We fit out paint shops for makers of steel cabinets and machine covers. We need a floor-standing robot arm that carries the spray gun, to sell with our booths.

1. Volume: 300 a year, at a build cost below €30,000 each without the control cabinet.
2. Load: a 12 kg gun set, its centre of mass up to 100 mm ahead of the tool face and 50 mm off its axis, plus 20 kg of valves and pump on the arm.
3. Reach: 1,973 mm from the upright turning axis to the centre of the wrist.
4. Swing: at least 130° either side of straight ahead, with sideways strokes at 1.5 m/s from 1 m out.
5. The gun must point the same way as the forearm and up to at least 100° away from it, and roll a full turn either way.
6. Paint hoses, in a bundle up to 35 mm across, run inside the wrist.
7. The gun returns to a taught point within ±0.5 mm.
8. The booth is zone 1 for solvent vapour (IEC 60079 series), with overspray and solvent wiping.
9. We supply the control cabinet, which stands outside the booth. It gives 200 V servo power (30 mm cable), signals (26 mm cable) and clean air at 4 bar, 6 bar in a fault (8 mm hose). Air use: 250 l/min at most.
10. The gun bracket has six M6 holes and one 6 mm pin on a 70 mm circle, and centres on a 56 mm spigot. The valve plate has four M8 holes, 80 × 130 mm.
11. The fixed base stays within 1,000 × 1,000 mm and everything together under 1,000 kg. Floors may be 4 mm low at one corner.
12. A worn section of wiring can be changed without replacing the rest.

The designer's answer:

**Vapour, and where the motors may sit**

The booth decides the first question. Six motors with brakes and encoders must work in solvent vapour. Flameproof motors would do it, but each brings a heavy housing of its own, and four of them ride on the arm. I put ordinary 200 V servo motors in closed castings instead and hold those above room pressure with clean air. Every cover then needs a gasket and every joint a seal, but the motors stay light and cheap.

Air enters a box on the pedestal and runs by two tubes to 1.5 mm nozzles in the farthest rooms, the lower arm and the elbow housing. It comes back by the conduit and the hollow trunnion at the shoulder, then through turret and pedestal to an exhaust valve that opens at 2 kPa. A switch tells the cabinet if pressure is lost. Two nozzles at 4 bar pass about 180 l/min. The floor cables are plugged inside the pressurised pedestal, so no live contact is exposed to the booth.

**Links and torques**

Six axes in series suit the work: turret, shoulder, elbow and three rolls in the wrist. The shoulder stands 150 mm ahead of axis 1, the lower arm is 850 mm, and the forearm runs 972 mm along and 50 mm below the elbow. Stretched out, that gives 150 + 850 + √(972² + 50²) = 1,973 mm, seen from the side.

The shoulder is worst with the arm level and straight. The gun brings 118 N × 2.07 m = 244 N·m and the valves 196 N × 0.97 m = 190 N·m. The arm's own weight adds about 1,000 N·m by my mass estimate, so about 1,430 in all. A 19.1 N·m motor through 162:1 at 80 % gives 2,475 N·m, and the reducer bears 3,700. The elbow needs about 390 N·m and has 581.

Axis 1 needs torque for strokes. Stretched out I estimate 240 kg·m², so its 967 N·m gives 4 rad/s². A stroke of 1.5 m/s at 2 m is 0.75 rad/s, reached in 0.19 s. Its motor stands beside the axis and drives the hollow reducer through 24 and 104 teeth, which leaves the middle free for a cable tube with a 50 mm bore.

The elbow motor weighs 5.8 kg. On the elbow itself it would add 5.8 × 9.81 × 0.56 m = 32 N·m at the shoulder, so it lies low in the lower arm, 560 mm from the elbow, and drives by a toothed belt. A jack screw tensions the belt.

**Hoses through a wrist that turns**

A wrist with one square bend would kink the hoses. I split the bend between two oblique housings. Two bends of 45° reach only 90°, short of the 100° asked for; two of 60° reach 120°. A 40 mm way runs through everything, with PTFE liners in the gears and a closed bronze elbow at each bend.

Motors in the wrist would block that way and need purging there. They would also load the elbow: three motors with gearheads weigh 9.6 kg, and 9.6 × 9.81 × 0.97 m = 91 N·m. So they sit in the elbow housing, and three shafts, 40 mm off the centre, run down the forearm. Between the two lower shafts 49 mm is free, enough for the 44 mm hose guide. The forearm is a 115 mm tube that flares at the root, because the shaft couplings reach 59 mm from the centre.

The gun's weight puts at most 118 N × 0.281 m = 33 N·m on axis 4, 23 on axis 5 and 6 on axis 6. The gearing bears 60, 40 and 20 N·m continuously. The pinion of axis 5 stands furthest forward, its teeth 65 mm ahead of its rear bearing, from middle to middle. On that bearing alone it would tilt in its mesh, so a steel bridge holds its nose as well.

**What 300 a year and €30,000 decide**

Die-casting tools would not pay at this volume, and welded boxes would need many gas-tight seams. The large housings are sand castings, with draft and cored rooms, machined only at seats, joint faces and holes. Pedestal and turret are ductile iron, since they stay close to axis 1 and the mass limit allows it. The arm, elbow, forearm and wrist housings are aluminium A356, because every kilogram there loads the shoulder. Flat covers and the S235 floor plate are laser-cut.

The gears are 16MnCr5, case-hardened. Left as hardened, the wrist's teeth would have to be thinned for growth and run-out until axes 4 and 5 had 9 and 20 minutes of arc of play. That would move a point 100 mm ahead of the tool face by about 0.7 + 1.0 = 1.7 mm, where ±0.5 mm allows 1.0 mm. The flanks of all the wrist gears are therefore ground after hardening, with a wheel of at most 40 mm that fits the run-outs made for the hob. Each tooth is thinned by only 0.015 mm, or 0.025 mm in the ring gear of axis 4, and shims set the bevel gears. The two gears of axis 1 stay as hardened, since the reducer behind them divides their play by 35. The three wrist motors are alike, one housing pattern serves both bends, and all three rolls use the same bearing, seal and retainer. Motors, reducers, gearheads, bearings, seals and buffers are bought.

**Stops, floor and wiring**

A steel dog on the turret meets a polyurethane buffer at 152° on either side. The shoulder and elbow have buffers too; the wrist has none and relies on the controller's limits. The elbow stops 65° below square to the lower arm in normal travel, since the wrist would meet the turret at 72°.

With the arm out sideways, the shoulder's 7,000 N·m peak over outer anchors 740 mm apart is 9.5 kN, or 4.7 kN on each of two. Four jack screws lift a corner of the plate by up to 5 mm for shimming.

The wiring that moves is in three harnesses: one up through axis 1, one coiled round axis 2 to the elbow motor, and one through an outside conduit to the wrist motors. They plug together under the turret's top cover.

The turret goes on the pedestal first, since its reducer is screwed on from below. The pedestal is then bolted to its floor plate, and after it come motors 1 and 2, the lower arm with its belt drive, and the elbow housing. The wrist and forearm are built on the bench and slide into the elbow as one unit. Some joints, such as stop ring to pedestal, are reamed together and must be replaced as pairs.

**Check against the brief**

- Cost: not costed, so the €30,000 isn't shown; castings, gears and bought units must be priced before release. Sand castings and repeated wrist parts serve it; ground gears and PTFE gaskets add to it, and a longer conduit will too.
- Load: met for static weight on every axis, by my mass estimates; hard acceleration is to be tested.
- Reach: met, 1,973 mm seen from the side; the forearm runs 100 mm to the right of axis 1, which makes the true distance 1,976 mm.
- Swing: met, ±150° against ±130°. Stroke speed: 110°/s gives 1.9 m/s at 1 m; to be tested under load.
- Gun angle: met, 0 to 120° where 100° is enough, though at 0° the gun's axis runs 82 mm beside the forearm's. Roll: met, ±410° for a turn of 360°.
- Hoses: met for size, with a 40 mm bore for the 35 mm bundle. Their wear, their twist and the bend of 50 mm radius in the hose guide are to be tested.
- Return within ±0.5 mm: to be measured, and it may still be missed. When the load on the wrist reverses, play of up to 3 and 6 minutes of arc on axes 4 and 5 moves a point 100 mm ahead of the tool face by about 0.2 + 0.3 = 0.5 mm. On a nozzle 50 mm off axis 6 that axis's play of up to 10 minutes adds 0.15 mm, and the 3 minutes in each gearhead add about 0.1 mm. That makes about 0.8 mm of the 1.0 mm allowed. The two gears of axis 1, each thinned by 0.08 mm, have 5.3 minutes of play, which their reducer cuts to 0.15, or another 0.1 mm at full stretch. Only about 0.1 mm, or 0.15 minutes of arc, is left for the reducers of axes 1 to 3, whose play I don't know yet. Their makers must state it; if it is more, I need reducers or wrist gears with less.
- Zone 1: to be tested and certified. Solvent wiping: to be tested; the FKM shaft seals swell in ketones and esters, so the buyer must first name the solvents. The gaskets are expanded PTFE, since strong solvents swell NBR. They are cut from 2 mm sheet and drawn squeezed to 1.2 mm. PTFE costs more and springs back less, so its seal under the covers needs a test too. Air: about 180 l/min at 4 bar, but 180 × 7/5 = 252 l/min in the fault at 6 bar, just over the 250 allowed. The nozzles must therefore be slightly smaller; this and the fault at 6 bar are to be tested.
- Cabinet cables and hose: met for the three named, with glands for 30 and 26 mm and a port for 8 mm, but the pressure switch and the exhaust valve's flow switch need two more 5 mm cables to the cabinet, with barriers there. The buyer hasn't agreed to these yet. Gun bracket: met, six M6 and a 6 mm pin hole on a 70 mm circle, and a 56 mm spigot. Valve plate: met, four M8 at 80 × 130 mm. The top of the elbow housing is milled flat at the height of the four seats, since the casting between them would stand up to 2 mm above them.
- Base: met, 850 × 850 mm within 1,000 × 1,000. Mass: met, 860 kg with the floor plate, or 892 with gun and valves, under 1,000 kg. Low corner: met, 5 mm of lift for 4 mm.
- Wiring: met, three separate harnesses.

Two more weak spots remain. The wrist gears are coupled: motor 5 turns with the sum of axes 4 and 5, so at 3,000 rpm the two together may make only 375°/s. Motor 6 turns with the sum of all three, which may make 500°/s. Both limits must be set in the control cabinet. And at the ends of travel I estimate that the conduit bends to about 104 mm radius, where 172 mm is usual. Its life must be tested. A crack would let out the air that keeps vapour off the wires, so the conduit needs more length and a route that keeps 172 mm in every pose; the room for it beside the arm has to be worked out.

The model that follows doesn't have that longer conduit or the smaller nozzles yet. I will not release it for building until it has both.

design.py (build123d, millimetres) builds the pieces and their assembly, and ends with product, the parts list, where each made piece names the folder of its shop programs. Its other words: bodies: what moves as one, the first standing still; joins: how the copies of a body hold; joints: a tree, each at 0 in the pose drawn; couples: gears, screws, belts and cables; order: each copy with the way it comes from, and how far; show: about six seconds of the product at work; stands: false if it is held, hung or bolted down; mounted: what a wall, door or bench holds; carries: the load of its use; yearly: how many are made in a year; spec: the ratings, loads, sizes and flows of such a product; drives: what moves each axis; tools: tool points with their payload; harnesses: wires and cables with their ends, holds and runs, cut to length; tolerances: datums, sizes and fits that matter, by piece. Part 1 of 5:

FILE: design.py
"""Six-axis painting robot with pressurised housings and a hollow triple-roll wrist: 12 kg, 1973 mm reach."""
import math
from bisect import bisect
from functools import cache
from itertools import accumulate
from typing import NamedTuple

from build123d import *


class Turned(NamedTuple):
    """A round piece along z. Steps are (diameter, from, to); a pair of diameters makes a cone."""
    outside: list
    inside: list = ()
    grooves: list = ()
    recesses: list = ()
    edge: float = 0.4
    thread: tuple = ()
    blends: list = ()  # inside corners (diameter, z) that are rounded


class Lid(NamedTuple):
    """A sealed opening: its face, its outline as (x, y, radius) corners, its screws and the width of its rim."""
    face: Location
    outline: list
    screws: list
    rim: float


class Servo(NamedTuple):
    """A flange motor. Brake, encoder and shaft are (diameter, length), the key (width, height, length)."""
    frame: float
    diagonal: float
    pilot: float
    circle: float
    screw: int
    flange: float
    length: float
    brake: tuple
    encoder: tuple
    shaft: tuple
    key: tuple
    shoulder: float = 3  # how far the shaft's shoulder stands out from the flange


class Screws(NamedTuple):
    """A set of like fasteners. Each seat lies on the tapped face, with z toward the head."""
    seats: list
    d: float
    length: float
    grip: float
    through: str
    into: str
    body: str
    sink: float = 0  # depth of the counterbore or spot face
    wall: float = 0  # thickness of a wall that is tapped right through
    passage: float = 0  # depth of a grease way that goes on from the thread
    part: str = "Screw"


class Dowels(NamedTuple):
    """Hardened m6 pins, set with retaining compound in holes that are reamed H7. Each seat lies on the joint, with z outward."""
    seats: list
    d: float
    length: float
    depth: float  # in the inner copy
    grip: float  # thickness of the outer copy
    through: str
    into: str
    body: str
    wall: float = 0  # thickness of an inner wall that is reamed right through
    sunk: bool = False  # the outer copy slips over the pin with a blind hole, as deep as the grip
    paired: bool = False  # the two copies are screwed together, drilled and reamed in one pass, and numbered as a pair


def frame(origin, x, z):
    return Location(Plane(origin, x, z))


def polar(radius, angle):
    return radius * math.cos(math.radians(angle)), radius * math.sin(math.radians(angle))


def circle_of(diameter, count, first=0):
    return [polar(diameter / 2, first + 360 * k / count) for k in range(count)]


def border(width, height, across, down):
    return [(width * (i / (across - 1) - 0.5), height * (j / (down - 1) - 0.5))
            for i in range(across) for j in range(down) if i in (0, across - 1) or j in (0, down - 1)]


def corners(x0, x1, y0, y1, r):
    return [(x0 + r, y0 + r, r), (x1 - r, y0 + r, r), (x1 - r, y1 - r, r), (x0 + r, y1 - r, r)]


def rounded(*points):
    """The corner arcs of an anticlockwise polygon whose corners (x, y, radius) are rounded."""
    arcs = []
    for before, (x, y, r), after in zip(points[-1:] + points, points, points[1:] + points):
        come, go = math.atan2(y - before[1], x - before[0]), math.atan2(after[1] - y, after[0] - x)
        swing = (go - come + math.pi) % math.tau - math.pi
        r = math.copysign(r, swing)
        dx, dy = polar(r / math.cos(swing / 2), math.degrees(come + swing / 2) + 90)
        arcs.append((x + dx, y + dy, r))
    return arcs


def oblong(width, height, r):
    return corners(-width / 2, width / 2, -height / 2, height / 2, r)


def up(z):
    return Pos(0, 0, z)


def down(z):
    return Pos(0, 0, z) * Rot(180, 0, 0)


def radial(radius, angle, z):
    return Rot(0, 0, angle) * Pos(radius, 0, z) * Rot(0, 90, 0)


def on(face, spots):
    return [face * Pos(x, y) for x, y in spots]


# ---------------------------------------------------------------- axes and pose
SHOULDER_OFFSET, SHOULDER_HEIGHT = 150, 850
LOWER_ARM = 850
FOREARM, FOREARM_DROP, FOREARM_SIDE = 972, 50, 100
WRIST_ANGLE, WRIST_SPAN, FLANGE_REACH = 60, 95, 100
ELBOW_POSE, ROLL_POSE = -19, 5
ELBOW_ZERO = 15  # axis 3 reads zero this far above square, so that its lower stop acts before the wrist meets the turret at -72

X, Y, Z = Vector(1, 0, 0), Vector(0, 1, 0), Vector(0, 0, 1)
BASE = Location()
SIDE = frame((0, SHOULDER_OFFSET, SHOULDER_HEIGHT), Y, X)  # turret from the right: x forward, y up
ARM = SIDE * Rot(0, 0, 90)  # lower arm: x along it, y to the rear
HEAD = ARM * Pos(LOWER_ARM, 0)
ELBOW = HEAD * Rot(0, 0, ELBOW_POSE - 90)  # elbow housing: x along the forearm, y up
FORE = ELBOW * frame((FOREARM, -FOREARM_DROP, FOREARM_SIDE), Y, -X)  # from the wrist point, z back toward the elbow
ROLL_4 = FORE * Rot(0, 0, -ROLL_POSE)
BEND = down(0) * Rot(0, WRIST_ANGLE, 0)  # from a wrist housing's rear leg to its front leg
ROLL_5 = ROLL_4 * BEND
KNUCKLE = ROLL_5 * up(WRIST_SPAN) * Rot(0, 180, 0)
ROLL_6 = KNUCKLE * BEND

# ---------------------------------------------------------------- general
DRAFT = 1
GASKET, GASKET_GAP = 1.2, 1.2  # expanded PTFE, cut from 2 mm sheet and drawn as squeezed
SLIP, PILOT, PRESS, SEAT = 0.04, 0.15, 0.05, 0.012  # on the diameter: sliding fit, large pilot, press fit, tight bearing seat (k5, M6)
CORD, GLAND_WIDTH, GLAND_DEPTH = 2, 2.5, 1.6  # O-rings are squeezed by 20 % and fill 79 % of their grooves
G_HALF, G_THREE_EIGHTHS, G_QUARTER, G_EIGHTH = 20.955, 16.662, 13.157, 9.728  # ISO 228 pipe threads G1/2, G3/8, G1/4 and G1/8
PITCH = {3: 0.5, 4: 0.7, 5: 0.8, 6: 1, 8: 1.25, 10: 1.5, 12: 1.75, 16: 2, 40: 1.5, 50: 1.5, G_HALF: 1.814, G_THREE_EIGHTHS: 1.337, G_QUARTER: 1.337, G_EIGHTH: 0.907}
TAP_DRILL = {3: 2.5, 4: 3.3, 5: 4.2, 6: 5, 8: 6.8, 10: 8.5, 12: 10.2, 16: 14, G_HALF: 19, G_THREE_EIGHTHS: 15, G_QUARTER: 11.8, G_EIGHTH: 8.8}
CLEARANCE = {3: 3.4, 4: 4.5, 5: 5.5, 6: 6.6, 8: 9, 10: 11, 12: 13.5, 16: 17.5}
COUNTERBORE = {4: 8, 5: 10, 6: 11, 8: 15, 10: 18, 12: 20, 16: 36}
SCREW_HEAD = {3: (5.5, 2.5), 4: (7, 3), 5: (8.5, 4), 6: (10, 5), 8: (13, 6), 10: (16, 8), 12: (18, 10), 16: (24, 14)}  # ISO 4762: head, key
BUFFER_D, BUFFER_HEIGHT, BUFFER_STUD = 50, 40, (10, 15)  # one takes about 400 J at half its height
LEAD_IN = 0.6  # chamfer at the mouth of a milled seat
EDGE_BREAK = 0.5  # chamfer on the cut edges that a hand meets
BLEND = 1  # radius in the corners of hardened shafts
PLUG_LENGTH, PLUG_FACE, WIDE_FACE = 8, 14, 24

# ---------------------------------------------------------------- floor plate and pedestal
PLATE, PLATE_THICK, PLATE_CORNER, PLATE_Y = 850, 25, 35, -132
PLATE_TOP = Pos(0, PLATE_Y, PLATE_THICK)
JACK_SCREWS = border(800, 790, 2, 2)
JACK_LIFT = 5  # how far each raises its corner to level the plate
ANCHOR_D, ANCHOR_ROWS, REAR_ANCHORS, FRONT_ANCHORS = 30, 690, 140, 400  # the inner pair at the front stands clear of the pedestal
ANCHORS = border(740, ANCHOR_ROWS, 2, 2) + border(REAR_ANCHORS, ANCHOR_ROWS, 2, 2)[::2] + border(FRONT_ANCHORS, ANCHOR_ROWS, 2, 2)[1::2]
PIN_HOLE_D, PIN_HOLES = 14, border(740, 430, 2, 2)
FOOT_TOP = 52
FOOT = [(190, -270), (204, -284), (246, -284), (320, -222), (320, 222), (246, 284), (204, 284), (120, 250), (120, -180), (190, -215)]
FOOT_SCREWS = border(590, 240, 2, 2) + border(590, 416, 2, 2) + border(448, 516, 2, 2)
PEDESTAL_PLAN = [(-186, -306, 40), (186, -306, 40), (0, 0, 226)]
PEDESTAL_TOP, PEDESTAL_EDGE, PEDESTAL_WALL = 458, 22, 24
LEDGE, LEDGE_TOP = 4, 332
NECK_D, NECK_TOP, NECK_BORE = 430, 503, 364
NECK_PILOT = (372, NECK_TOP - 5, NECK_TOP)
NECK_FLARE = [(-150, -185, 62), (150, -185, 62), (0, 0, 212)]
DECK_TOP, DECK_UNDER, DECK_PAD, DECK_HOLE = 470, 440, 230, 62
HATCH_D, HATCH_Z, HATCH_RING = 320, 47, 20
PAD_STOCK = 8  # at the foot of a pad, where the draft leaves most
REAR_PAD = (-174, 174, -356, -300, 354)  # x from, to; y from, to; top
SIDE_PAD = (180, 232, -220, -4, 314)
LABEL_PAD = (180, 232, -272, -190, 306)
STAMP_PAD = (180, 226, -256, -192, 368)
BOX_PAD = (-236, -180, -256, -116, 426)
RATING_PADS = [(-88, -38, -350, -300, 436), (6, 122, -350, -300, 432)]
RATING_PLATE, RATING_AT = (100, 64), frame((64, RATING_PADS[0][2], 395), X, -Y)
APPROVAL_PLATE, APPROVAL_AT = (34, 66), frame((-63, RATING_PADS[0][2], 398), X, -Y)
BOX_DEPTH, BOX_WALL, BOX_FLOOR, BOX_PORT = 76, 14, 12, 80
BOX_SEAT = frame((BOX_PAD[0], -186, 355), -Y, -X)
BOX = BOX_SEAT * up(GASKET_GAP)
BOX_WIDTH, BOX_HEIGHT = 270, 236
PURGE_PLATE, PURGE_PLATE_AT = (34, 96), BOX * frame((BOX_WIDTH / 2, -48, BOX_DEPTH), -Z, X) * Rot(0, DRAFT, 0) * Pos(52, 0)
AIR_INLET = BOX * frame((BOX_WIDTH / 2 - 2, 58, 32), Z, X)  # on the box's rear wall
MANIFOLD_AT = AIR_INLET * down(-12)
MANIFOLD, MANIFOLD_PORTS, MANIFOLD_GALLERY = (-14, 40, -33, 33, 24), [(0, 0), (24, 0)], 5
PANEL_AT, PANEL = Pos(30, -222, PLATE_THICK + PEDESTAL_WALL), (5, 44, 70, 222)  # the floor cables are plugged inside the pressurised pedestal: thickness, foot, width, height
SOCKETS = {"Power socket": 146, "Signal socket": 45}  # heights on that panel
PANEL_SCREWS = [(32, -24), (32, 24)]
CABLE_GLANDS = {"Power": (50, 30, 55, 31), "Signal": (40, 26, 46, -35)}  # thread, cable, width over flats, place on their cover
GLAND_STUD, GLAND_HEIGHT, GLAND_NUT = 16, 44, 5
POWER_FLANGE, POWER_CUTOUT, POWER_SCREWS, POWER_HEIGHT = (140, 43), (112, 35), border(130, 32, 2, 2), 29  # bulkhead housing size 24B
SIGNAL_FLANGE, SIGNAL_HOLE, SIGNAL_SCREWS, SIGNAL_HEIGHT = 51, 42, border(39.7, 39.7, 2, 2), 24  # MIL-DTL-5015 shell 28
SOCKET_BACK = 16
STOP_RING = Turned([(NECK_PILOT[0] - PILOT, -4, 0), (438, 0, 30), (452, 30, 67)], [(360, -4, 52), (380, 52, 67)], edge=1)
STOP_FLAT = 221
STOP_BLOCK_AT = frame((0, STOP_FLAT, 552), -X, Y)
STOP_ANGLE, STOP_RADIUS, STOP_Z = 28, 243, 598  # the dog meets a buffer squarely, 28 degrees before it would face forward
STOP_BAR, STOP_BAR_UNDER = (90, 50), -19
DOG_AT, DOG = frame((0, -216, 605), X, -Y), (-22, 22, -30, 30, 50)
BUFFERS_1 = [Rot(0, 0, side * STOP_ANGLE) * frame((side * (DOG[1] + BUFFER_HEIGHT), STOP_RADIUS, STOP_Z), Y, -side * X) for side in (1, -1)]
CABLE_TUBE = Turned([(100 - SLIP, -12, 4), (60, 4, 180)], [(50, -12, 180)], edge=1)  # its flange centres the reducer
GREASE_INLET, GREASE_RISER = radial(212, 180, 452.5), (-44, 0)  # new grease enters under the first reducer and leaves above it
BRACKET_THICK, BRACKET_FOOT, BRACKET_SPAN, TONGUE, BUNDLE_R = 3, 32, (46, 90), (14, 24), 11.5
BRACKET_HEIGHT = {"Base bracket": 159, "Turret bracket": 50}
BOARD, BOARD_THICK, BOARD_HOLES, STANDOFF = (130, 70), 1.6, border(120, 60, 3, 2), 12
CELL_HOLDER, HOLDER_HOLES = (2, -14), [(2.8, 6), (49.2, -6)]

# ---------------------------------------------------------------- axis 1
REDUCER_1_CASE = Turned([(280, 4, 60), (345, 60, 85), (280 - PILOT, 85, 102)], [(220, 4, 102)], edge=1)
REDUCER_1_CARRIER = Turned([(219.9, 0, 102)], [(100, 0, 40), (110, 40, 102)], edge=1)
REDUCER_1_CENTRE = Turned([(109.9, 42, 108)], [(70, 42, 108)], edge=1)
RATIO_1, MODULE_1, WHEEL_TEETH, PINION_1_TEETH, MOTOR_1_BEARING, BACKLASH_1 = 34.86, 2, 104, 24, -68, 0.08
CENTRE_WHEEL = Turned([(70 - SLIP, 104, 108), (MODULE_1 * (WHEEL_TEETH + 2), 108, 130), (84, 130, 140), (80 + SEAT, 140, 150)], [(64, 104, 150)])
PINION_1 = Turned([(MODULE_1 * (PINION_1_TEETH + 2), -67, -44), (40, -44, -8)], [(31, -67, -56), (24, -56, -8)])

# ---------------------------------------------------------------- turret
TURRET_BOSS_D, TURRET_SEAT, TRACK_LEAD = 350, 555, 5
TRACK_TAPER = TRACK_LEAD * math.tan(math.radians(30))  # the seal's lip faces the booth and runs 5.5 above this lead-in
TURRET_D, TURRET_UNDER = 432, 575
BAND_UNDER, BAND_TOP, OVERHANG, TOWER_TOP, TURRET_WALL = 650, 760, 720, 900, 18
BAND_PLAN = corners(-258, 60, -243, 185, 20)
TOWER_PLAN = rounded((-43, -244, 61), (108, -244, 150), (186, -158, 26), (186, 80, 20), (-43, 80, 20))
UNDERCUT = [(80, -262), (166, -152), (166, -118), (136, -88), (136, 310), (200, 310), (200, -262)]
PORT_ANGLE, PORT_AT, PORT_D, PORT_PAD = -38, (228, -58, 670), 36, (-40, 40, 627, 714)  # a sight port to the first motor; its pad: from, to; bottom, top
BARREL_D, SHOULDER_FACE, RIGHT_FACE = 300, -45, 180
VALLEY_R, VALLEY_LEFT = 176, -260
ROOM_LEFT = -241
LOWER_ROOM = rounded((ROOM_LEFT, -225, 15), (72, -225, 40), (146, -140, 30), (118, -95, 20), (118, 50, 15), (-36, 50, 15), (-36, -10, 15), (ROOM_LEFT, -10, 15))
FRONT_ROOM, GALLERY = corners(ROOM_LEFT, 42, -30, 165, 20), (256, 396, 593)
GREASE_1_Z, DRAIN_RECESS, DRAIN_R, DRAIN_ANGLES = 594, (-62, 20, 610), 195, (-56, 14)  # the drain hose lies in a recess: angle from, to; top
DRAIN_MOUTH = radial(18, 90, 12)
EYEBOLTS, EYEBOLT_BOSS = [SIDE * radial(BARREL_D / 2 - 2, 90, 36), Pos(-85, -190, BAND_TOP)], (40, 44)
UPPER_ROOM = [(1, -30, 15), (140, -30, 15), (140, -3, 15), (1, -3, 15)]
MOTOR_ROOM = [(70, -66, 40), (0, 0, 128), (-138, 40, -12), (-152, 2, 25), (-152, -80, 25)]
TURRET_FLOOR, MOTOR_1_SEAT, ROOM_STEP = 640, 645, 740
MOTOR_1_AT = Pos(*polar(MODULE_1 * (WHEEL_TEETH + PINION_1_TEETH) / 2, MOTOR_1_BEARING), MOTOR_1_SEAT)
# The centre wheel's bearing 6816 is pressed on the wheel; its outer ring stands still under the load, and slides into a seat of 100 H7
TURRET_BORES = [(280, TURRET_SEAT, 574), (222, 574, 610), (100, 610, 620), (93, 620, 624), (80, 624, 634), (70, 634, MOTOR_1_SEAT + 4)]
PINION_BORES = [(70, -71, -8), (110, -8, 0)]
MOTOR_1_PAD = (-17, 112, -186, -26)
MOTOR_2_SEAT, MOTOR_2_PAD = 15, oblong(192, 192, 54)
SHOULDER_BORES = [(250, SHOULDER_FACE, -2), (114.3, -2, MOTOR_2_SEAT)]
DECK_PORT, DECK_PORT_D = (-228, -35), 25
PLUG_BRACKET_AT, PLUG_BRACKET = Pos(120, -24, ROOM_STEP - 1), (2, 20, 40, 112)  # thickness, foot, shelf, height
PLUG_BRACKET_LENGTH, PLUG_BRACKET_SCREWS, SHELF_FROM = 82, [(12, -7), (12, -21)], -28
SHELF_PLUGS = {"power": (14, -48, 7.2, 31.2), "signal": (30, -48, 7.2, 28.2), "air": (22, -73, 11, 11)}  # place and cut-out
SHELF_HOLES = [[(x, y, w / 2)] if w == h else corners(x - w / 2, x + w / 2, y - h / 2, y + h / 2, 0.7) for x, y, w, h in SHELF_PLUGS.values()]
TIE_AT, TIE_HOLES = (-24, 32), [(-19, 37, 3), (-29, 27, 3)]
RIB_LEFT, RIB_RIGHT, RIB_WEB = -256, -205, 10
RIB_OUTLINE = [(-385, -100, 6), (0, 0, 115), (-385, -88, 6)]
RIB_FOOT, RIB_FOOT_RIGHT = corners(-370, -215, -100, -76, 4), -170
RIB_BORES = [(160, -217, RIB_RIGHT), (144, -223, -217)]  # seal, way for the harness; the reducer's bearings alone carry the arm
RIB_SCREWS, RIB_DOWELS = [(-186, -190), (-186, -90)], [(-186, -209), (-186, -112)]

# ---------------------------------------------------------------- axis 2
REDUCER_2_CASE = Turned([(250, -128, -73), (295, -73, SHOULDER_FACE), (250 - PILOT, SHOULDER_FACE, -20)], [(215, -128, -20)], edge=1)
REDUCER_2_CARRIER = Turned([(60 - SLIP, -140, -135), (214.9, -135, -4)], [(30, -140, -52), (52, -52, -4)], edge=1)
REDUCER_2_INPUT = Turned([(28, -100, -50), (50, -50, 5)], [(9, -100, -40), (32, -40, 5)])
RATIO_2 = 162
TRUNNION = Turned([((137, 140), -220, -217), (140, -217, -202), (250, -202, -190), (214 - PILOT, -190, -186)], [(130, -220, -192), ((130, 142), -192, -186)], edge=1)

# ---------------------------------------------------------------- lower arm
ARM_LEFT, ARM_PARTING, ARM_WALL = -190, -160, 9
ARM_ROWS = [(x, -half, half, ARM_LEFT + 2, right, (5.5, 4), ARM_PARTING) for x, half, right in
            [(110, 116, -57), (185, 95, -57), (290, 86, -57), (380, 80, -58), (510, 75, -62), (680, 72, -68), (800, 74, -69)]]
HUB_D, HUB_RIGHT, HUB_SKIRT, HUB_SEAT, HUB_WEB, HUB_POCKET = 336, -53, 302, -135, -155, 214
HUB_PILOT, HUB_OUTLET = (60, -149, HUB_SEAT), (240, -145.5)  # old grease leaves the reducer by its pilot and a way in the web: angle, place
HEAD_D, HEAD_RIGHT = 214, -58
HEAD_BORES = [(42 - SEAT, ARM_LEFT, -178), (36, -178, -152), (42 - SEAT, -152, -135), (47, -135, -126), (150, -126, -105), (186, -105, HEAD_RIGHT)]
HUB_CIRCLE, HUB_GROUPS, HUB_PITCH, HUB_WASHER = 180, (60, 180, 300), 15, (28, 8)  # a steel washer under each group of six screws: width, thickness
HUB_GROUP = [polar(HUB_CIRCLE / 2, HUB_PITCH * (k - 2.5)) for k in range(6)]
LUG_ANGLE, LUG_REACH, LUG_WIDTH, LUG_RIGHT = 37, 218, 40, -62
BUFFER_2_X, BUFFER_2_RADIUS, FRONT_STOP = (-144, -88), 195, 111.5  # two buffers at each end of the shoulder's range
ANVIL = SIDE * Rot(0, 0, 90 - LUG_ANGLE - FRONT_STOP) * frame((BUFFER_2_RADIUS, -LUG_WIDTH / 2 - BUFFER_HEIGHT, 0), Z, Y)  # seat of the front buffers
ANVIL_BOSS, ANVIL_FACE = (corners(-174, -58, 110, 217, 8), 627, 676), (-184, -48, -28, 38)
HEAD_LUGS, HEAD_LUG_WIDTH, HEAD_LUG_TOP = [(ELBOW_ZERO - 94.5, 96, 165, ARM_PARTING - 10), (-174, 174, 226, -76)], 30, HUB_RIGHT  # angle, radius from, to; foot

# ---------------------------------------------------------------- axis 3
REDUCER_3_CASE = Turned([(150 - SLIP, -124, -105), (183, -105, -87), (148, -87, -54)], [(126, -124, -54)], edge=1)
REDUCER_3_CARRIER = Turned([(125.9, -124, -50), (40 - SLIP, -50, -45)], [(34, -124, -94), (20, -94, -45)], edge=1)
REDUCER_3_INPUT = Turned([(32, -125, -96), (18, -96, -64)], [(19, -125, -100), (6.6, -100, -64)])
INPUT_SHAFT = Turned([(19, -216, -191), ((19, 20 + SEAT), -191, -190), (20 + SEAT, -190, -178), (25, -178, -152), (20 + SEAT, -152, -139.5),
                      (20 - SLIP, -139.5, -126), ((20 - SLIP, 19), -126, -125), (19, -125, -100)],
                     grooves=[(19, -140, -138.7)])  # the inner bearing slips over the seal's track, which is 20 h11 (DIN 3760)
RATIO_3, BELT_PITCH, BELT_TEETH, BELT_WIDTH, BELT_Z = 121, 5, 260, 20, -205
MOTOR_PULLEY_TEETH, ELBOW_PULLEY_TEETH, BELT_CENTRES = 32, 40, 559.96
MOTOR_3_SEAT, MOTOR_PLATE, PLATE_SCREWS = -182, (186, 130, 8), border(156, 32, 2, 2)
MOTOR_3_AT = HEAD * Pos(-BELT_CENTRES, 0, MOTOR_3_SEAT)
MOTOR_WINDOW, CORE_WINDOW, CORE_WINDOWS = (140, 124), (110, 64), (500, 650)
PLATE_TRAVEL, PLATE_PIN = 10, 78
JACK_AT, JACK_BLOCK = MOTOR_3_AT * Pos(115, 0) * down(ARM_LEFT - MOTOR_3_SEAT), (-7, 7, -19, 19, 14)
ARM_HOSE_POINTS = [Pos(x, y, -135) * Rot(90, 0, 0) for x, y in ((430, -76), (600, -71.5))]
HOSE_BOSS = [(0, 0, 9), (0, -30, 9)]  # it runs on into the thick left wall, which feeds it as it freezes
NOZZLE_BOSS = Pos(680, 0) * down(-92)

# ---------------------------------------------------------------- elbow housing
ELBOW_LEFT, ELBOW_RIGHT, ELBOW_REAR, ELBOW_FRONT, ELBOW_WALL, ELBOW_EDGE = -50, 222, -80, 235, 14, 14
ELBOW_OUTLINE = [(-90, -134, 24), (185, -118, 40), (175, 90, 50), (70, -50, 190), (-90, 0, 24)]
NOSE_D, NOSE_BORE = 206, 160
CHIN = [(-130, 12), (40, 12), (228, 120)]  # the lower corners grow rounder toward the forearm: place, radius
ELBOW_WEB = -30  # inner face of the wall on the reducer
ELBOW_PILOT, ELBOW_OUTLET = (40, ELBOW_LEFT, -36), radial(112, 100, -40)  # old grease leaves the reducer by its pilot and a way in that wall
ELBOW_STOPS, ELBOW_STOP_BOSS = [polar(138, -115), polar(200, 10.5 - ELBOW_ZERO)], (36, -8)
ELBOW_SCREW_SEAT = ELBOW_WEB - ELBOW_LEFT - 1
EQUIPMENT_FACE = frame((120, 138, FOREARM_SIDE), X, Y)  # the housing's top is milled flat here, so that a plate lies on it
EQUIPMENT_POINTS = on(EQUIPMENT_FACE, border(80, 130, 2, 2))  # for 20 kg of valves and pump
CONDUIT_STANDOFF, CONDUIT_MOUTH, CONDUIT_BOSS, CONDUIT_BORE, CONDUIT_D = 50, 40, 66, 38, 50
BUNDLE_D, BUSH, BUSH_VENTS = 14, (44, 8), (7, 27)  # at each end of the conduit a split bush grips the harness; purge air returns through its vents
BUSH_SEAT = (BUSH[0] - 0.4, 0.3 - BUSH[1], 0)  # the conduit's elbow squeezes it into this seat
CLIP_RIB = (-60, -37, 30, 95, 80, 91)  # carries the clip at which the harness fans out to the wrist motors
CONDUIT_FLANGE, CONDUIT_SCREWS = (60, 96, 11), border(40, 80, 2, 2)
CONDUIT_COLLAR = Turned([(56, -14, 0), (62, 0, 7)], [(CONDUIT_D, -14, 7)], grooves=[(54, -9.2, -4.8)])

# ---------------------------------------------------------------- covers
HATCH = Lid(down(HATCH_Z), [(0, 0, HATCH_D / 2 - 2)], circle_of(HATCH_D - 22, 8, 22.5), 18)
REAR_LID = Lid(frame((0, REAR_PAD[2], 206), X, -Y), oblong(340, 288, 10), border(318, 266, 4, 4), 22)
SIDE_LID = Lid(frame((SIDE_PAD[1], -112, 186), Y, X), oblong(208, 248, 6), border(188, 222, 3, 4), 20)
BOX_JOINT = Lid(BOX_SEAT, oblong(128, 128, 10), border(100, 100, 2, 2), 24)
GLAND_LID = Lid(frame((BOX_PAD[0], -186, 145), -Y, -X), oblong(128, 176, 10), border(108, 156, 2, 3), 20)
BOX_LID = Lid(BOX * up(BOX_DEPTH), oblong(BOX_WIDTH, BOX_HEIGHT, 20), border(248, 214, 2, 2) + [(0, 110), (0, -110), (127, 0), (-127, 0)], BOX_WALL)
TOP_LID = Lid(up(TOWER_TOP), rounded((-38, -239, 56), (106, -239, 145), (179, -158, 22), (179, -6, 22), (-38, -6, 22)),
              [(-26, -18), (-30, -100), (-30, -183), (35, -231), (120, -206), (171, -148), (171, -85), (167, -18), (70, -14)], 17)
MOTOR_LID = Lid(SIDE * up(RIGHT_FACE), [(-280, -110, 20), (92, -72, 58), (0, 0, 150), (-150, 60, -10), (-280, 30, 20)],
                [(-291, -95), (-291, 5), (-195, 41), (-170, -121), (-40, -121), (80, -121), (141, -62), *(polar(141, a) for a in (24, 80, 135))], 18)
RIB_LID = Lid(SIDE * down(RIB_LEFT), [(0, 0, 88), (-215, 50, 38)], [*(polar(80, a) for a in (-100, -35, 30, 90)), (-120, 80), (-244, 58), (-125, -28)], 16)
PORT_LID = Lid(Rot(0, 0, PORT_ANGLE) * frame(PORT_AT, Y, X), oblong(78, 84, 8), border(62, 68, 2, 2), 16)
BELT_LID = Lid(ARM * down(ARM_LEFT), [(215, -44, 36), (355, -42, 36), (520, -254, -200), (740, -114, -60), (LOWER_ARM, 0, 92), (740, 114, -60), (520, 254, -200), (355, 42, 36), (215, 44, 36)],
               [(x, side * y) for x, y in [(187, 36), (290, 72), (420, 60), (560, 47), (700, 47), (830, 82), (924, 42)] for side in (1, -1)], 14)
ELBOW_LID = Lid(ELBOW * frame((ELBOW_REAR, -50, (ELBOW_LEFT + ELBOW_RIGHT) / 2), Z, -X), oblong(268, 208, 20),
                border(242, 182, 2, 2) + [(0, 94), (0, -94), (124, 0), (-124, 0)], 18)
CHEEK_LID = Lid(ELBOW * up(ELBOW_RIGHT), rounded((-74, -78, 32), (128, -78, 30), (128, 124, 30), (2, 124, 90), (-74, 48, 50)),
                [(-59, -63), (28, -70), (114, -64), (120, 40), (114, 110), (8, 110), (-66, 30)], 16)
TOP_DOME, MOTOR_DOME, RIB_DOME, BELT_DOME, BELT_HEAD, ELBOW_DOME, CHEEK_DOME = 60, 70, 32, 40, 68, 36, 20
COVER_WALL, COVER_FLANGE = 6, 10
TOP_DOME_PLAN = rounded((-22, -223, 46), (99, -223, 129), (163, -152, 46), (163, -22, 46), (-22, -22, 46))
MOTOR_STEP_PLAN = corners(-282, -60, -112, 32, 20)
MOTOR_DOME_PLAN = [(-150, -80, 34), (92, -72, 42), (0, 0, 134), (-160, -18, -26)]
BELT_DOME_PLAN = corners(194, LOWER_ARM, -41, 41, 20)
LOWER_CONDUIT = MOTOR_LID.face * Pos(40, -68, GASKET_GAP + MOTOR_DOME) * Rot(0, 0, 90)
UPPER_CONDUIT = ELBOW * Pos(174, 6, ELBOW_RIGHT) * Rot(0, 0, 198)
CONDUIT_OUT = Pos(CONDUIT_MOUTH, 0, CONDUIT_STANDOFF) * Rot(0, 90, 0)
COLLAR_SCREWS = [CONDUIT_OUT * radial(CONDUIT_BOSS / 2, angle, -7) for angle in (90, 270)]

# ---------------------------------------------------------------- forearm (z from the wrist point back to the elbow)
TUBE_D, TUBE_BORE, TUBE_PILOT, TUBE_END, TUBE_ROOT = 115, 105, 110, 172, 725
FOREARM_SKIN = [(TUBE_D / 2, 480), (61, 545), (70, 625), (83, 711)]
END_WALL, ROOT_FLANGE, ROOT_D, ROOT_COLLAR, ROOT_BORE, ROOT_CIRCLE = 190, 711, 204, 167, 150, 184
BULKHEAD = Turned([(ROOT_BORE - PILOT, 721, TUBE_ROOT), (ROOT_D, TUBE_ROOT, 737), (NOSE_BORE - PILOT, 737, 741)])
GEARHEAD_SEAT, GEARHEAD_LENGTH, GEARHEAD_RATIO = 741, 80, {4: 12, 5: 16, 6: 12}
SHAFT_D, SHAFT_BORE, SHAFT_FROM, SHAFT_TO, SHAFT_WAY = 20, 13, 176, 705, 24
STUB_D, STUB_SEAT, STUB_KEY, CROSS_PIN = 14, 26, (5, 5, 18), 5
COUPLING, COUPLING_SCREWS, ACCESS_ANGLE = (38, 680, 730), (692, 715), 20  # the front screw is reached through a plug in the forearm
WRIST_BORE, LINER_D, HOSE_WAY = 40, 44, 46
LINER_BEAD, LINER_GROOVE = (44.8, 6.5, 7.5), (45, 30, 34)
FOREARM_HOSE_POINT = radial(TUBE_D / 2 - 1, 180, 450)
GUIDE_FROM, GUIDE_BEND, GUIDE_LENGTH, GUIDE_WIDTH = 193, 50, 78, 46
GUIDE_SCREWS = [radial(TUBE_D / 2 - 0.5, 180 + side * 36, z) for side in (1, -1) for z in (205, 258)]

# ---------------------------------------------------------------- wrist, inside
WRIST_MODULE, SHAFT_RADIUS = 1, 40
SHAFT_BEARING = {4: 0, 5: 120, 6: 240}
PINION_TEETH, RING_TEETH = {4: 26, 5: 20, 6: 20}, {4: 106, 5: 60, 6: 60}
PINION_FACE, RING_FACE = {4: (115, 127), 5: (93, 105), 6: (106, 115)}, {4: (114, 127), 5: (93, 105), 6: (106, 114)}
PINION_NECK, JOURNAL = (17, 13), 22  # the neck passes the next gear and lets the hob run out
NOSE_JOURNAL, BRIDGE_FRONT = 10, 82  # pinion 5 stands furthest out, so a bridge carries its front bearing ahead of its teeth
BRIDGE_PLAN = rounded((-8.6, -26.5, 3), (4, -26.5, 3), (9.5, -10.5, 8), (9.5, 10.5, 8), (4, 26.5, 3), (-8.6, 26.5, 3))  # it passes between the ring gears
BRIDGE_POCKET, BRIDGE_SPIGOT, BRIDGE_SCREWS = 24, 5, [(-2, -19), (-2, 19)]
# The flanks are ground after hardening, with a wheel of at most 40 that fits the hob's run-outs. Each tooth is thinned by this much, to bear the run-out that is left;
# each bevel gear is set by its shim at its tightest tooth. At most 3, 6 and 10 minutes of arc of play on axes 4, 5 and 6
SPUR_BACKLASH, RING_BACKLASH, BEVEL_BACKLASH = 0.015, 0.025, 0.015
SHIM, SHIMS = 0.5, {50: 54, 65: 70, 90: 95}  # ground to suit at assembly; seat and outside
NIP = 0.15  # a crossed roller ring stands this much out of its seat, so that it is clamped
BEVEL_MODULE, OUTER_BEVEL, INNER_BEVEL, BEVEL_ADDENDUM, BEVEL_DEDENDUM = 2.5, 34, 25, 2, 2.5  # stub teeth
OUTER_CROWN = [((74, 87), 19.4, 22.8), (87, 22.8, 30)]
INNER_CROWN = [((54.2, 64.5), 13.7, 16.3), (64.5, 16.3, 24)]
BEND_D, BEND_SHOULDER, BEND_LEG, BEND_JOURNAL, BEND_BLEND = 52, 13.3, 24, 45.9, 12  # the hoses slide over the blend on the inside of the bend
BEND_SEAT, BORE_GLAND = (46, INNER_CROWN[0][1], 24.5), (48.9, 20, 22)  # each leg of a hose bend is a plain bearing in a gear's ground bore
SEAL_TRACK, X_RING = 43.6, 1.78  # an X-ring closes the grease room at each end of each turning tube
WRIST_D, REAR_LEG, FRONT_LEG, RETAINER_CIRCLE = 130, 46, 41, 119
HOUSING_FRONT, HOUSING_BORE, HOUSING_ZERO, SHRINK = FRONT_LEG - NIP, 88, 36, 0.03
HOUSING_PILOT, HOUSING_JOINT, HOUSING_CIRCLE = 108, 33, 97  # each housing is screwed to a roll flange, and comes off for shimming and for a new seal
INNER_SCREWS, OUTER_SCREWS = (45, 315), (110, 150, 210, 250)  # their angles: in the gear room, and from the outside of the bend
HUB_JOINT, FLANGE_CIRCLE, FLANGE_BORE, HUB_END = 56, 81, 71, 81  # a roll flange is screwed to its hub, and clamps the inner ring of the roll's bearing
RING_5_BEARINGS, NUT_SEAT, NEEDLE_SEAT = (40, 67), 74, 72
CARRIER_FRONT, CARRIER_D, CARRIER_PINS, BASE_FRONT, NOSE_FRONT = 128, 118, 134, 54, 83
NUT_PITCH, NUT_SLOT = 1, (5, 1.5)  # the lock nut is M65 x 1, with slots for a tube spanner
NUT_LOCK, KEY_WAY = (45, 77.7), 4  # angle and place of its locking screw; with the wrist at zero a key reaches it through the grease nipple's port
CARRIER_GLAND, TAIL_GLAND = (CARRIER_D - 2 * GLAND_DEPTH, 139.5, 139.5 + GLAND_WIDTH), (46.7, 132, 134)
FLANGE_GLAND = (HOUSING_PILOT - 2 * GLAND_DEPTH, 40, 40 + GLAND_WIDTH)
PINION_CARRIER = Turned([(CARRIER_D - SLIP, CARRIER_FRONT, 144), ((WRIST_D - 4, 119), 144, 175)],
                        [(LINER_D, CARRIER_FRONT, 139), (WRIST_BORE, 139, 166), ((WRIST_BORE, HOSE_WAY), 166, TUBE_END), (TUBE_PILOT, TUBE_END, 175)], [CARRIER_GLAND], [TAIL_GLAND])
PINION_STUB = [(STUB_D + SHRINK, SHAFT_FROM, SHAFT_FROM + STUB_SEAT - 2)]
PINION_NOSE = {5: [(NOSE_JOURNAL, BRIDGE_FRONT, PINION_FACE[5][0] - BLEND), ((NOSE_JOURNAL, NOSE_JOURNAL + 2 * BLEND), PINION_FACE[5][0] - BLEND, PINION_FACE[5][0])], 6: []}
PINION_SHAFT = {4: Turned([(PINION_TEETH[4] + 2, *PINION_FACE[4]), (JOURNAL, PINION_FACE[4][1], SHAFT_FROM), *PINION_STUB], edge=0.5),
                **{n: Turned([*PINION_NOSE[n], (PINION_TEETH[n] + 2, z0, z1 + PINION_NECK[1]), (JOURNAL, z1 + PINION_NECK[1], SHAFT_FROM), *PINION_STUB],
                             grooves=[(PINION_NECK[0], z1, z1 + PINION_NECK[1])], edge=0.5) for n, (z0, z1) in PINION_FACE.items() if n > 4}}
WRIST_BASE = Turned([(WRIST_D, BASE_FRONT + NIP, 84), ((WRIST_D, WRIST_D - 4), 84, 100), (WRIST_D - 4, 100, 144)], [(106 - SEAT, BASE_FRONT + NIP, 62), (101, 62, 70), (CARRIER_D, 70, 144)])
ROLL_FLANGE = Turned([(HOUSING_PILOT - SLIP, HOUSING_JOINT, REAR_LEG), (96, REAR_LEG, 52.5), ((96, 94.5), 52.5, BASE_FRONT), (90 - SLIP, BASE_FRONT, HUB_JOINT)],
                     [(80 - SEAT, HOUSING_JOINT, RING_5_BEARINGS[0] + 7), (FLANGE_BORE, RING_5_BEARINGS[0] + 7, HUB_JOINT)], [FLANGE_GLAND])  # the roll's seal runs on it
ROLL_HUB = Turned([(90 + SEAT, HUB_JOINT + NIP, 62), (95, 62, 71), (116, 71, 73), (110, 73, HUB_END)],
                  [(FLANGE_BORE, HUB_JOINT + NIP, RING_5_BEARINGS[1]), (80 - SEAT, RING_5_BEARINGS[1], NUT_SEAT), (82, NUT_SEAT, HUB_END)])
RING_GEAR_4 = Turned([(116, 73, RING_FACE[4][1])], [(110 - PRESS, 73, RING_FACE[4][0]), (104, *RING_FACE[4])])  # open right through for the broach
RUN_OUT = (57, HUB_END, RING_FACE[5][0])  # for the hob
RING_GEAR_5 = Turned([*OUTER_CROWN, (74, 30, 37), (70, 37, RING_5_BEARINGS[0] - SHIM), (65 + SEAT, RING_5_BEARINGS[0] - SHIM, NUT_SEAT), (65, NUT_SEAT, HUB_END), (62, HUB_END, RING_FACE[5][1])],
                     [(68, 19.4, 27), (65 - SEAT, 27, 34), (61, 34, 37), (58 - PRESS, 37, NEEDLE_SEAT), (51.5, NEEDLE_SEAT, RING_FACE[5][1])],
                     [(63.4, NUT_SEAT - 0.3, NUT_SEAT + 1.7), RUN_OUT], edge=0.3, thread=(65, NUT_SEAT + 1.7, HUB_END),
                     blends=[(74, 30), (70, 37), *((RUN_OUT[0], z) for z in RUN_OUT[1:])])
BEARING_SPACER = Turned([(69.5, RING_5_BEARINGS[0] + 7, RING_5_BEARINGS[1])], [(65.1, RING_5_BEARINGS[0] + 7, RING_5_BEARINGS[1])], edge=0.2)  # takes the nut's force; ground to suit the preload
GEAR_NUT = Turned([((70, 78), NUT_SEAT, NUT_SEAT + 0.5), (78, NUT_SEAT + 0.5, HUB_END)], [(65, NUT_SEAT, HUB_END)], thread=(65, NUT_SEAT, HUB_END))
GEAR_6_SEAT = 47
BEVEL_TUBE = Turned([*INNER_CROWN, (54, 24, 27 - SHIM), (50 + SEAT, 27 - SHIM, RING_FACE[6][0]), (GEAR_6_SEAT, RING_FACE[6][0], 115), (SEAL_TRACK, 115, 136), ((SEAL_TRACK, 42.4), 136, 138)],
                    [BEND_SEAT, (LINER_D, BEND_SEAT[2], 100), (WRIST_BORE, 100, 138)], recesses=[BORE_GLAND, LINER_GROOVE], edge=0.3)
RING_GEAR_6, RING_KEY = Turned([(62, *RING_FACE[6])], [(GEAR_6_SEAT - PRESS, *RING_FACE[6])], edge=0.3), (3, 3, 8)
SLEEVE_JOINT = WRIST_SPAN - HUB_JOINT - NIP
BEVEL_SLEEVE = Turned([*OUTER_CROWN, (95, 30, 33 - SHIM), (90 + SEAT, 33 - SHIM, SLEEVE_JOINT), (FLANGE_BORE - PILOT, SLEEVE_JOINT, 48)],
                      [(68, 19.4, 27), (65 - SEAT, 27, 34), (61, 34, 41), (65 - SEAT, 41, 48)], edge=0.3)
IDLER_TUBE = Turned([*INNER_CROWN, (54, 24, 27 - SHIM), (50 + SEAT, 27 - SHIM, 66)], [BEND_SEAT, (LINER_D, BEND_SEAT[2], 66)], recesses=[BORE_GLAND, LINER_GROOVE], edge=0.3)
IDLER_BEVEL = Turned([*INNER_CROWN, (60, 24, 43), (54, 43, 47 - SHIM)], [BEND_SEAT, (LINER_D, BEND_SEAT[2], 28), (50 - PRESS, 28, 47 - SHIM)], recesses=[BORE_GLAND], edge=0.3)
FLANGE_SPIGOT = 81
FLANGE_BEVEL = Turned([INNER_CROWN[0], (64.5, 16.3, 68), (95, 68, 75 - SHIM), (90 + SEAT, 75 - SHIM, FLANGE_SPIGOT - NIP)],
                      [BEND_SEAT, (LINER_D, BEND_SEAT[2], 71), (WRIST_BORE, 71, FLANGE_SPIGOT - NIP)], recesses=[BORE_GLAND, LINER_GROOVE], edge=0.3)
WRIST_NOSE = Turned([(106 - SLIP, 37, HOUSING_FRONT), (WRIST_D, HOUSING_FRONT, NOSE_FRONT - NIP)], [(101, 37, 75), (106 - SEAT, 75, NOSE_FRONT - NIP)])
RETAINER = Turned([(WRIST_D, 0, 7)], [(101, 0, 3), (106, 3, 7)])
TOOL_FLANGE = Turned([(90 - SLIP, FLANGE_SPIGOT, NOSE_FRONT), (96, NOSE_FRONT, 91), (90, 91, FLANGE_REACH), (56, FLANGE_REACH, 103)], [(WRIST_BORE, FLANGE_SPIGOT, 103)])
TOOL_CIRCLE, TOOL_PIN = 70, (6, 8, 330)  # pin hole 6 H7: diameter, depth, angle
LINER_FROM, LONG_LINER, SHORT_LINER = BEND_LEG + 1, 74, 45
WRIST_CORE, WRIST_FLOOR, HOSE_EYE = 84, 16, 22
KNEE_PLUG = Rot(0, WRIST_ANGLE - 180, 0) * up(WRIST_D / 2 - 1)  # on the outside of the bend

# ---------------------------------------------------------------- bought units
MOTORS = {"Motor 1": Servo(130, 165, 110, 145, 8, 12, 150, (118, 45), (80, 28), (24, 55), (8, 7, 40), 8),
          "Motor 2": Servo(180, 230, 114.3, 200, 12, 18, 130, (130, 50), (80, 28), (32, 55), (10, 8, 36)),
          "Motor 3": Servo(120, 162, 110, 145, 8, 12, 66, (100, 26), (64, 20), (19, 34), (6, 6, 20), 8),
          "Wrist motor": Servo(58, 74, 40, 63, 4, 7, 95, (52, 30), (50, 22), (11, 23), (4, 4, 16))}
KEYS = {f"Key {key[0]}": key for key in (*(m.key for m in MOTORS.values()), STUB_KEY, RING_KEY)}
CARRIER_WAYS = {1: (20, (42, 14), (100, 108)), 2: (0, (9, -124), (96, 2)), 3: (20, (5, -56), (54, -130))}  # first angle; radius and place of each end
NEEDLE_BEARING = Turned([(58, NEEDLE_SEAT - 20, NEEDLE_SEAT)], [(50 + SLIP, NEEDLE_SEAT - 20, NEEDLE_SEAT)], edge=0.6)
PINION_BEARING = Turned([(28, 0, 16)], [(JOURNAL + SLIP, 0, 16)], edge=0.6)  # C 13.4 kN, C0 22.4 kN; 1.9 kN at the rated torque of axis 4
# The bridge's bearing is an HK1010: C 4.29 kN, C0 5.3 kN; 1.2 kN at the rated torque of axis 5
BRIDGE_BEARING_BORE = 10  # shaft diameter, inside the needles
BRIDGE_BEARING_OD = 14  # outside diameter, once pressed in
BRIDGE_BEARING_L = 10  # width
BRIDGE_BEARING_NEEDLE = 1.5  # needle diameter
BRIDGE_BEARING_N = 18  # needles
BRIDGE_BEARING_WALL = 0.5  # cup wall
CLIP_BORE = 12
BEARINGS = {"Bearing 6816": (80, 100, 10), "Bearing 6004": (20, 42, 12), "Bearing 6713": (65, 80, 7), "Bearing 6810": (50, 65, 7), "Roll bearing": (90, 106, 8)}
# Ball bearings that are tight on both rings have clearance C3; the 6004 run on the dry side of their seal, and are greased for life
BEARING_SUFFIX = {"Bearing 6004": "-2Z C3", "Bearing 6713": " C3", "Bearing 6810": " C3"}
SEALS = {"Turret seal": (TURRET_BOSS_D, 380, 15), "Tube seal": (60, 80, 8), "Trunnion seal": (140, 160, 12), "Input seal": (20, 47, 7), "Roll seal": (96, 106, 4)}
CIRCLIPS = {20: (19, 24.2, 1.2)}  # DIN 471: groove, outside, thickness
WASHERS = {"Foot washer": (17, 30, 3), "Pinion washer": (8.4, 30, 4), "Pulley washer": (6.4, 24, 2), "Slot washer": (6.4, 12, 1.6), "Earth lock washer": (5.3, 10, 0.6),
           "Elbow washer": (10.5, 25, 4), "Eye spacer": (5.3, 10, 4), "Sealing ring": (5.2, 9, 1), "Stop sleeve": (23, 60, 16)}
LUG_THICK = 1  # an earth wire's ring lug lies on its serrated washer, on metal that is kept free of paint

# ---------------------------------------------------------------- places
def mesh_turn(wheel, turned_by, bearing, pinion, internal=False):
    """The angle at which a pinion's teeth fall into those of its wheel."""
    rolled = (turned_by - bearing) * wheel / pinion
    return (bearing + rolled if internal else bearing + 180 - rolled + 180 / pinion) % (360 / pinion)


def closed(lid):
    return lid.face * up(GASKET_GAP)


LIDS = {"Bottom cover": HATCH, "Rear cover": REAR_LID, "Side cover": SIDE_LID, "Entry box": BOX_JOINT, "Box lid": BOX_LID, "Gland cover": GLAND_LID,
        "Port cover": PORT_LID, "Top cover": TOP_LID, "Motor cover": MOTOR_LID, "Trunnion cover": RIB_LID, "Belt cover": BELT_LID, "Elbow cover": ELBOW_LID, "Cheek cover": CHEEK_LID}
SHEET = {"Bottom cover": 12, "Rear cover": 8, "Side cover": 4, "Box lid": 12, "Gland cover": 8, "Port cover": 4}
SHAFT_AT = {n: FORE * Pos(*polar(SHAFT_RADIUS, SHAFT_BEARING[n])) for n in (4, 5, 6)}
PINION_AT = {n: SHAFT_AT[n] * Rot(0, 0, mesh_turn(RING_TEETH[n], -ROLL_POSE, SHAFT_BEARING[n], PINION_TEETH[n], n == 4)) for n in (4, 5, 6)}
COUPLING_AT = {n: SHAFT_AT[n] * Rot(0, 0, SHAFT_BEARING[n] + ACCESS_ANGLE) for n in (4, 5, 6)}
BRIDGE_AT = SHAFT_AT[5] * Rot(0, 0, SHAFT_BEARING[5])
MOTOR_AT = {1: MOTOR_1_AT, 2: SIDE * up(MOTOR_2_SEAT) * Rot(0, 0, 180), 3: MOTOR_3_AT * Rot(0, 0, 180),
            **{n: SHAFT_AT[n] * up(GEARHEAD_SEAT + GEARHEAD_LENGTH) for n in (4, 5, 6)}}
ROTOR_1_AT = MOTOR_1_AT * Rot(0, 0, mesh_turn(WHEEL_TEETH, 0, MOTOR_1_BEARING, PINION_1_TEETH))
HATCH_INSIDE = up(HATCH_Z - GASKET_GAP)
BOARD_AT = HATCH_INSIDE * Pos(0, -72, STANDOFF)
BRACKETS = {"Base bracket": HATCH_INSIDE * Rot(0, 0, 90) * Pos(BUNDLE_R, 0), "Turret bracket": up(MOTOR_1_SEAT) * Rot(0, 0, -90) * Pos(BUNDLE_R, 0)}
BRACKET_SCREWS = [(22, 55), (22, 81)]
LID_OUTSIDE, LID_INSIDE = closed(BOX_LID) * up(SHEET["Box lid"]), closed(BOX_LID) * down(0)
SOCKETS_AT = {name: PANEL_AT * frame((0, 0, height), Z, -X) for name, height in SOCKETS.items()}
GLANDS_AT = {name: closed(GLAND_LID) * Pos(0, place, SHEET["Gland cover"]) for name, (*_, place) in CABLE_GLANDS.items()}
RETAINERS = [FORE * down(BASE_FRONT), ROLL_5 * up(FRONT_LEG), ROLL_6 * up(NOSE_FRONT)]
RETAINER_SPOTS = circle_of(RETAINER_CIRCLE, 8, 22.5)
CLIP_BOSS, COIL_R, COIL_END = 10, 52, -60  # the harness crosses axis 2 in a coil round it, which ends at this angle of the arm
CLIPS = [SIDE * down(RIB_RIGHT - RIB_WEB - CLIP_BOSS) * Pos(-130, 8), ARM * Rot(0, 0, COIL_END + 90) * down(HUB_WEB) * Pos(0, COIL_R - CLIP_BORE / 2 - 8)]
ELBOW_CLIP = ELBOW * Pos(-46, 38, CLIP_RIB[5]) * Rot(0, 0, 245)

PLACE = {"Floor plate": Pos(0, PLATE_Y), "Pedestal": BASE, "Stop ring": up(NECK_TOP) * Rot(0, 0, 45), "Stop block": STOP_BLOCK_AT, "Stop dog": DOG_AT,
         "Cable tube": up(DECK_TOP), **BRACKETS, "Air manifold": MANIFOLD_AT, **SOCKETS_AT, "Plug panel": PANEL_AT, "Plug bracket": PLUG_BRACKET_AT, "Jack block": JACK_AT,
         "Reducer 1 case": up(DECK_TOP), "Reducer 1 carrier": up(DECK_TOP), "Reducer 1 centre gear": up(DECK_TOP), "Centre wheel": up(DECK_TOP),
         "Turret": BASE, "Shoulder bracket": SIDE, "Reducer 2 case": SIDE, "Reducer 2 carrier": ARM, "Lower arm": ARM, "Trunnion": ARM,
         "Motor 1 rotor": ROTOR_1_AT, "Motor 2 rotor": MOTOR_AT[2], "Motor 3 rotor": MOTOR_AT[3], "Motor plate": MOTOR_3_AT * down(0),
         "Reducer 3 case": HEAD, "Reducer 3 carrier": ELBOW, "Input shaft": HEAD, "Elbow housing": ELBOW, "Conduit elbow": LOWER_CONDUIT,
         "Bulkhead": FORE, "Forearm": FORE, "Pinion carrier": FORE, "Wrist base": FORE, "Hose guide": FORE, "Gearhead": SHAFT_AT[4] * up(GEARHEAD_SEAT),
         "Pinion bridge": BRIDGE_AT, "Roll flange": ROLL_4, "Gear nut": ROLL_4,
         "Roll hub": ROLL_4, "Ring gear 4": ROLL_4, "Wrist housing": ROLL_4, "Bevel sleeve": ROLL_5, "Idler bevel": KNUCKLE, "Retainer": RETAINERS[0],
         "Wrist nose": ROLL_6, "Flange bevel": ROLL_6, "Tool flange": ROLL_6, **{name: closed(lid) for name, lid in LIDS.items()}}


def lid_screws(name, into, body, d=6, length=20, seat=COVER_FLANGE - 1, sink=3):
    lid = LIDS[name]
    return Screws(on(lid.face, lid.screws), d, length, GASKET_GAP + SHEET.get(name, seat), name, into, body, 0 if name in SHEET else sink)


def fitted(part, seats, d, length, into, body, **more):
    """Bought parts that are screwed in by a thread of their own."""
    return Screws(seats, d, length, 0, "", into, body, part=part, **more)


def plugs(seats, into, body, **more):
    return fitted("Screw plug", seats, G_EIGHTH, PLUG_LENGTH, into, body, **more)


def earth_screw(seat, into, wall=0, body="base"):
    return Screws([seat], 5, 12 if wall else 8, WASHERS["Earth lock washer"][2] + LUG_THICK, "", into, body, wall=wall)


def housing_seats(at, angles):
    return [at * Rot(0, 0, angle) * Pos(HOUSING_CIRCLE / 2, 0) * down(HOUSING_JOINT) for angle in angles]


def roll_screws(n, at, hub, flange="", housing=""):
    """A roll's flange on its hub, and its housing on the flange; the long screws have sealing rings under their heads."""
    body = f"roll {n}"
    return {f"flange {n}": Screws(on(at * down(HUB_JOINT + NIP), circle_of(FLANGE_CIRCLE, 8, 22.5)), 4, 10, 4.3 + NIP, flange, hub, body, HUB_JOINT - HOUSING_JOINT - 4.3),
            f"inner {n}": Screws(housing_seats(at, INNER_SCREWS), 5, 12, 5.5, housing, flange, body, 24),
            f"outer {n}": Screws(housing_seats(at, OUTER_SCREWS), 5, 50, 43.5, "", flange, body)}


# Screws on reducers, stops, feet and roll flanges are class 12.9. All have locking compound, which also seals those that pass through a wall
SCREWS = {
    "jack": Screws(on(PLATE_TOP, JACK_SCREWS), 12, PLATE_THICK + JACK_LIFT, JACK_LIFT, "", "Floor plate", "base", wall=PLATE_THICK),
    "feet": Screws(on(PLATE_TOP, FOOT_SCREWS), 16, 50, FOOT_TOP - PLATE_THICK + WASHERS["Foot washer"][2], "", "Floor plate", "base", wall=PLATE_THICK),
    "ring": Screws(on(up(NECK_TOP), circle_of(404, 8, 22.5)), 8, 45, 30, "Stop ring", "Pedestal", "base", 37),
    "stop block": Screws(on(STOP_BLOCK_AT, [(-13, 0), (13, 0)]), 12, 55, STOP_BAR[1] - 13, "Stop block", "Stop ring", "base", 13),
    "tube": Screws(on(up(DECK_TOP - 12), circle_of(82, 4, 45)), 6, 25, 16, "Cable tube", "Pedestal", "base"),
    "carrier 1": Screws(on(down(DECK_TOP), circle_of(176, 9)), 16, 50, DECK_TOP - DECK_UNDER - 1, "Pedestal", "Reducer 1 carrier", "base", 3),
    "Bottom cover": lid_screws("Bottom cover", "Pedestal", "base", length=25),
    "Rear cover": lid_screws("Rear cover", "Pedestal", "base"),
    "Side cover": lid_screws("Side cover", "Pedestal", "base", length=16),
    "Entry box": lid_screws("Entry box", "Pedestal", "base", 8, 25, BOX_FLOOR - 1),
    "Box lid": lid_screws("Box lid", "Entry box", "base", length=25),
    "power socket": Screws(on(SOCKETS_AT["Power socket"], POWER_SCREWS), 4, 10, 4, "Power socket", "Plug panel", "base", wall=PANEL[0]),
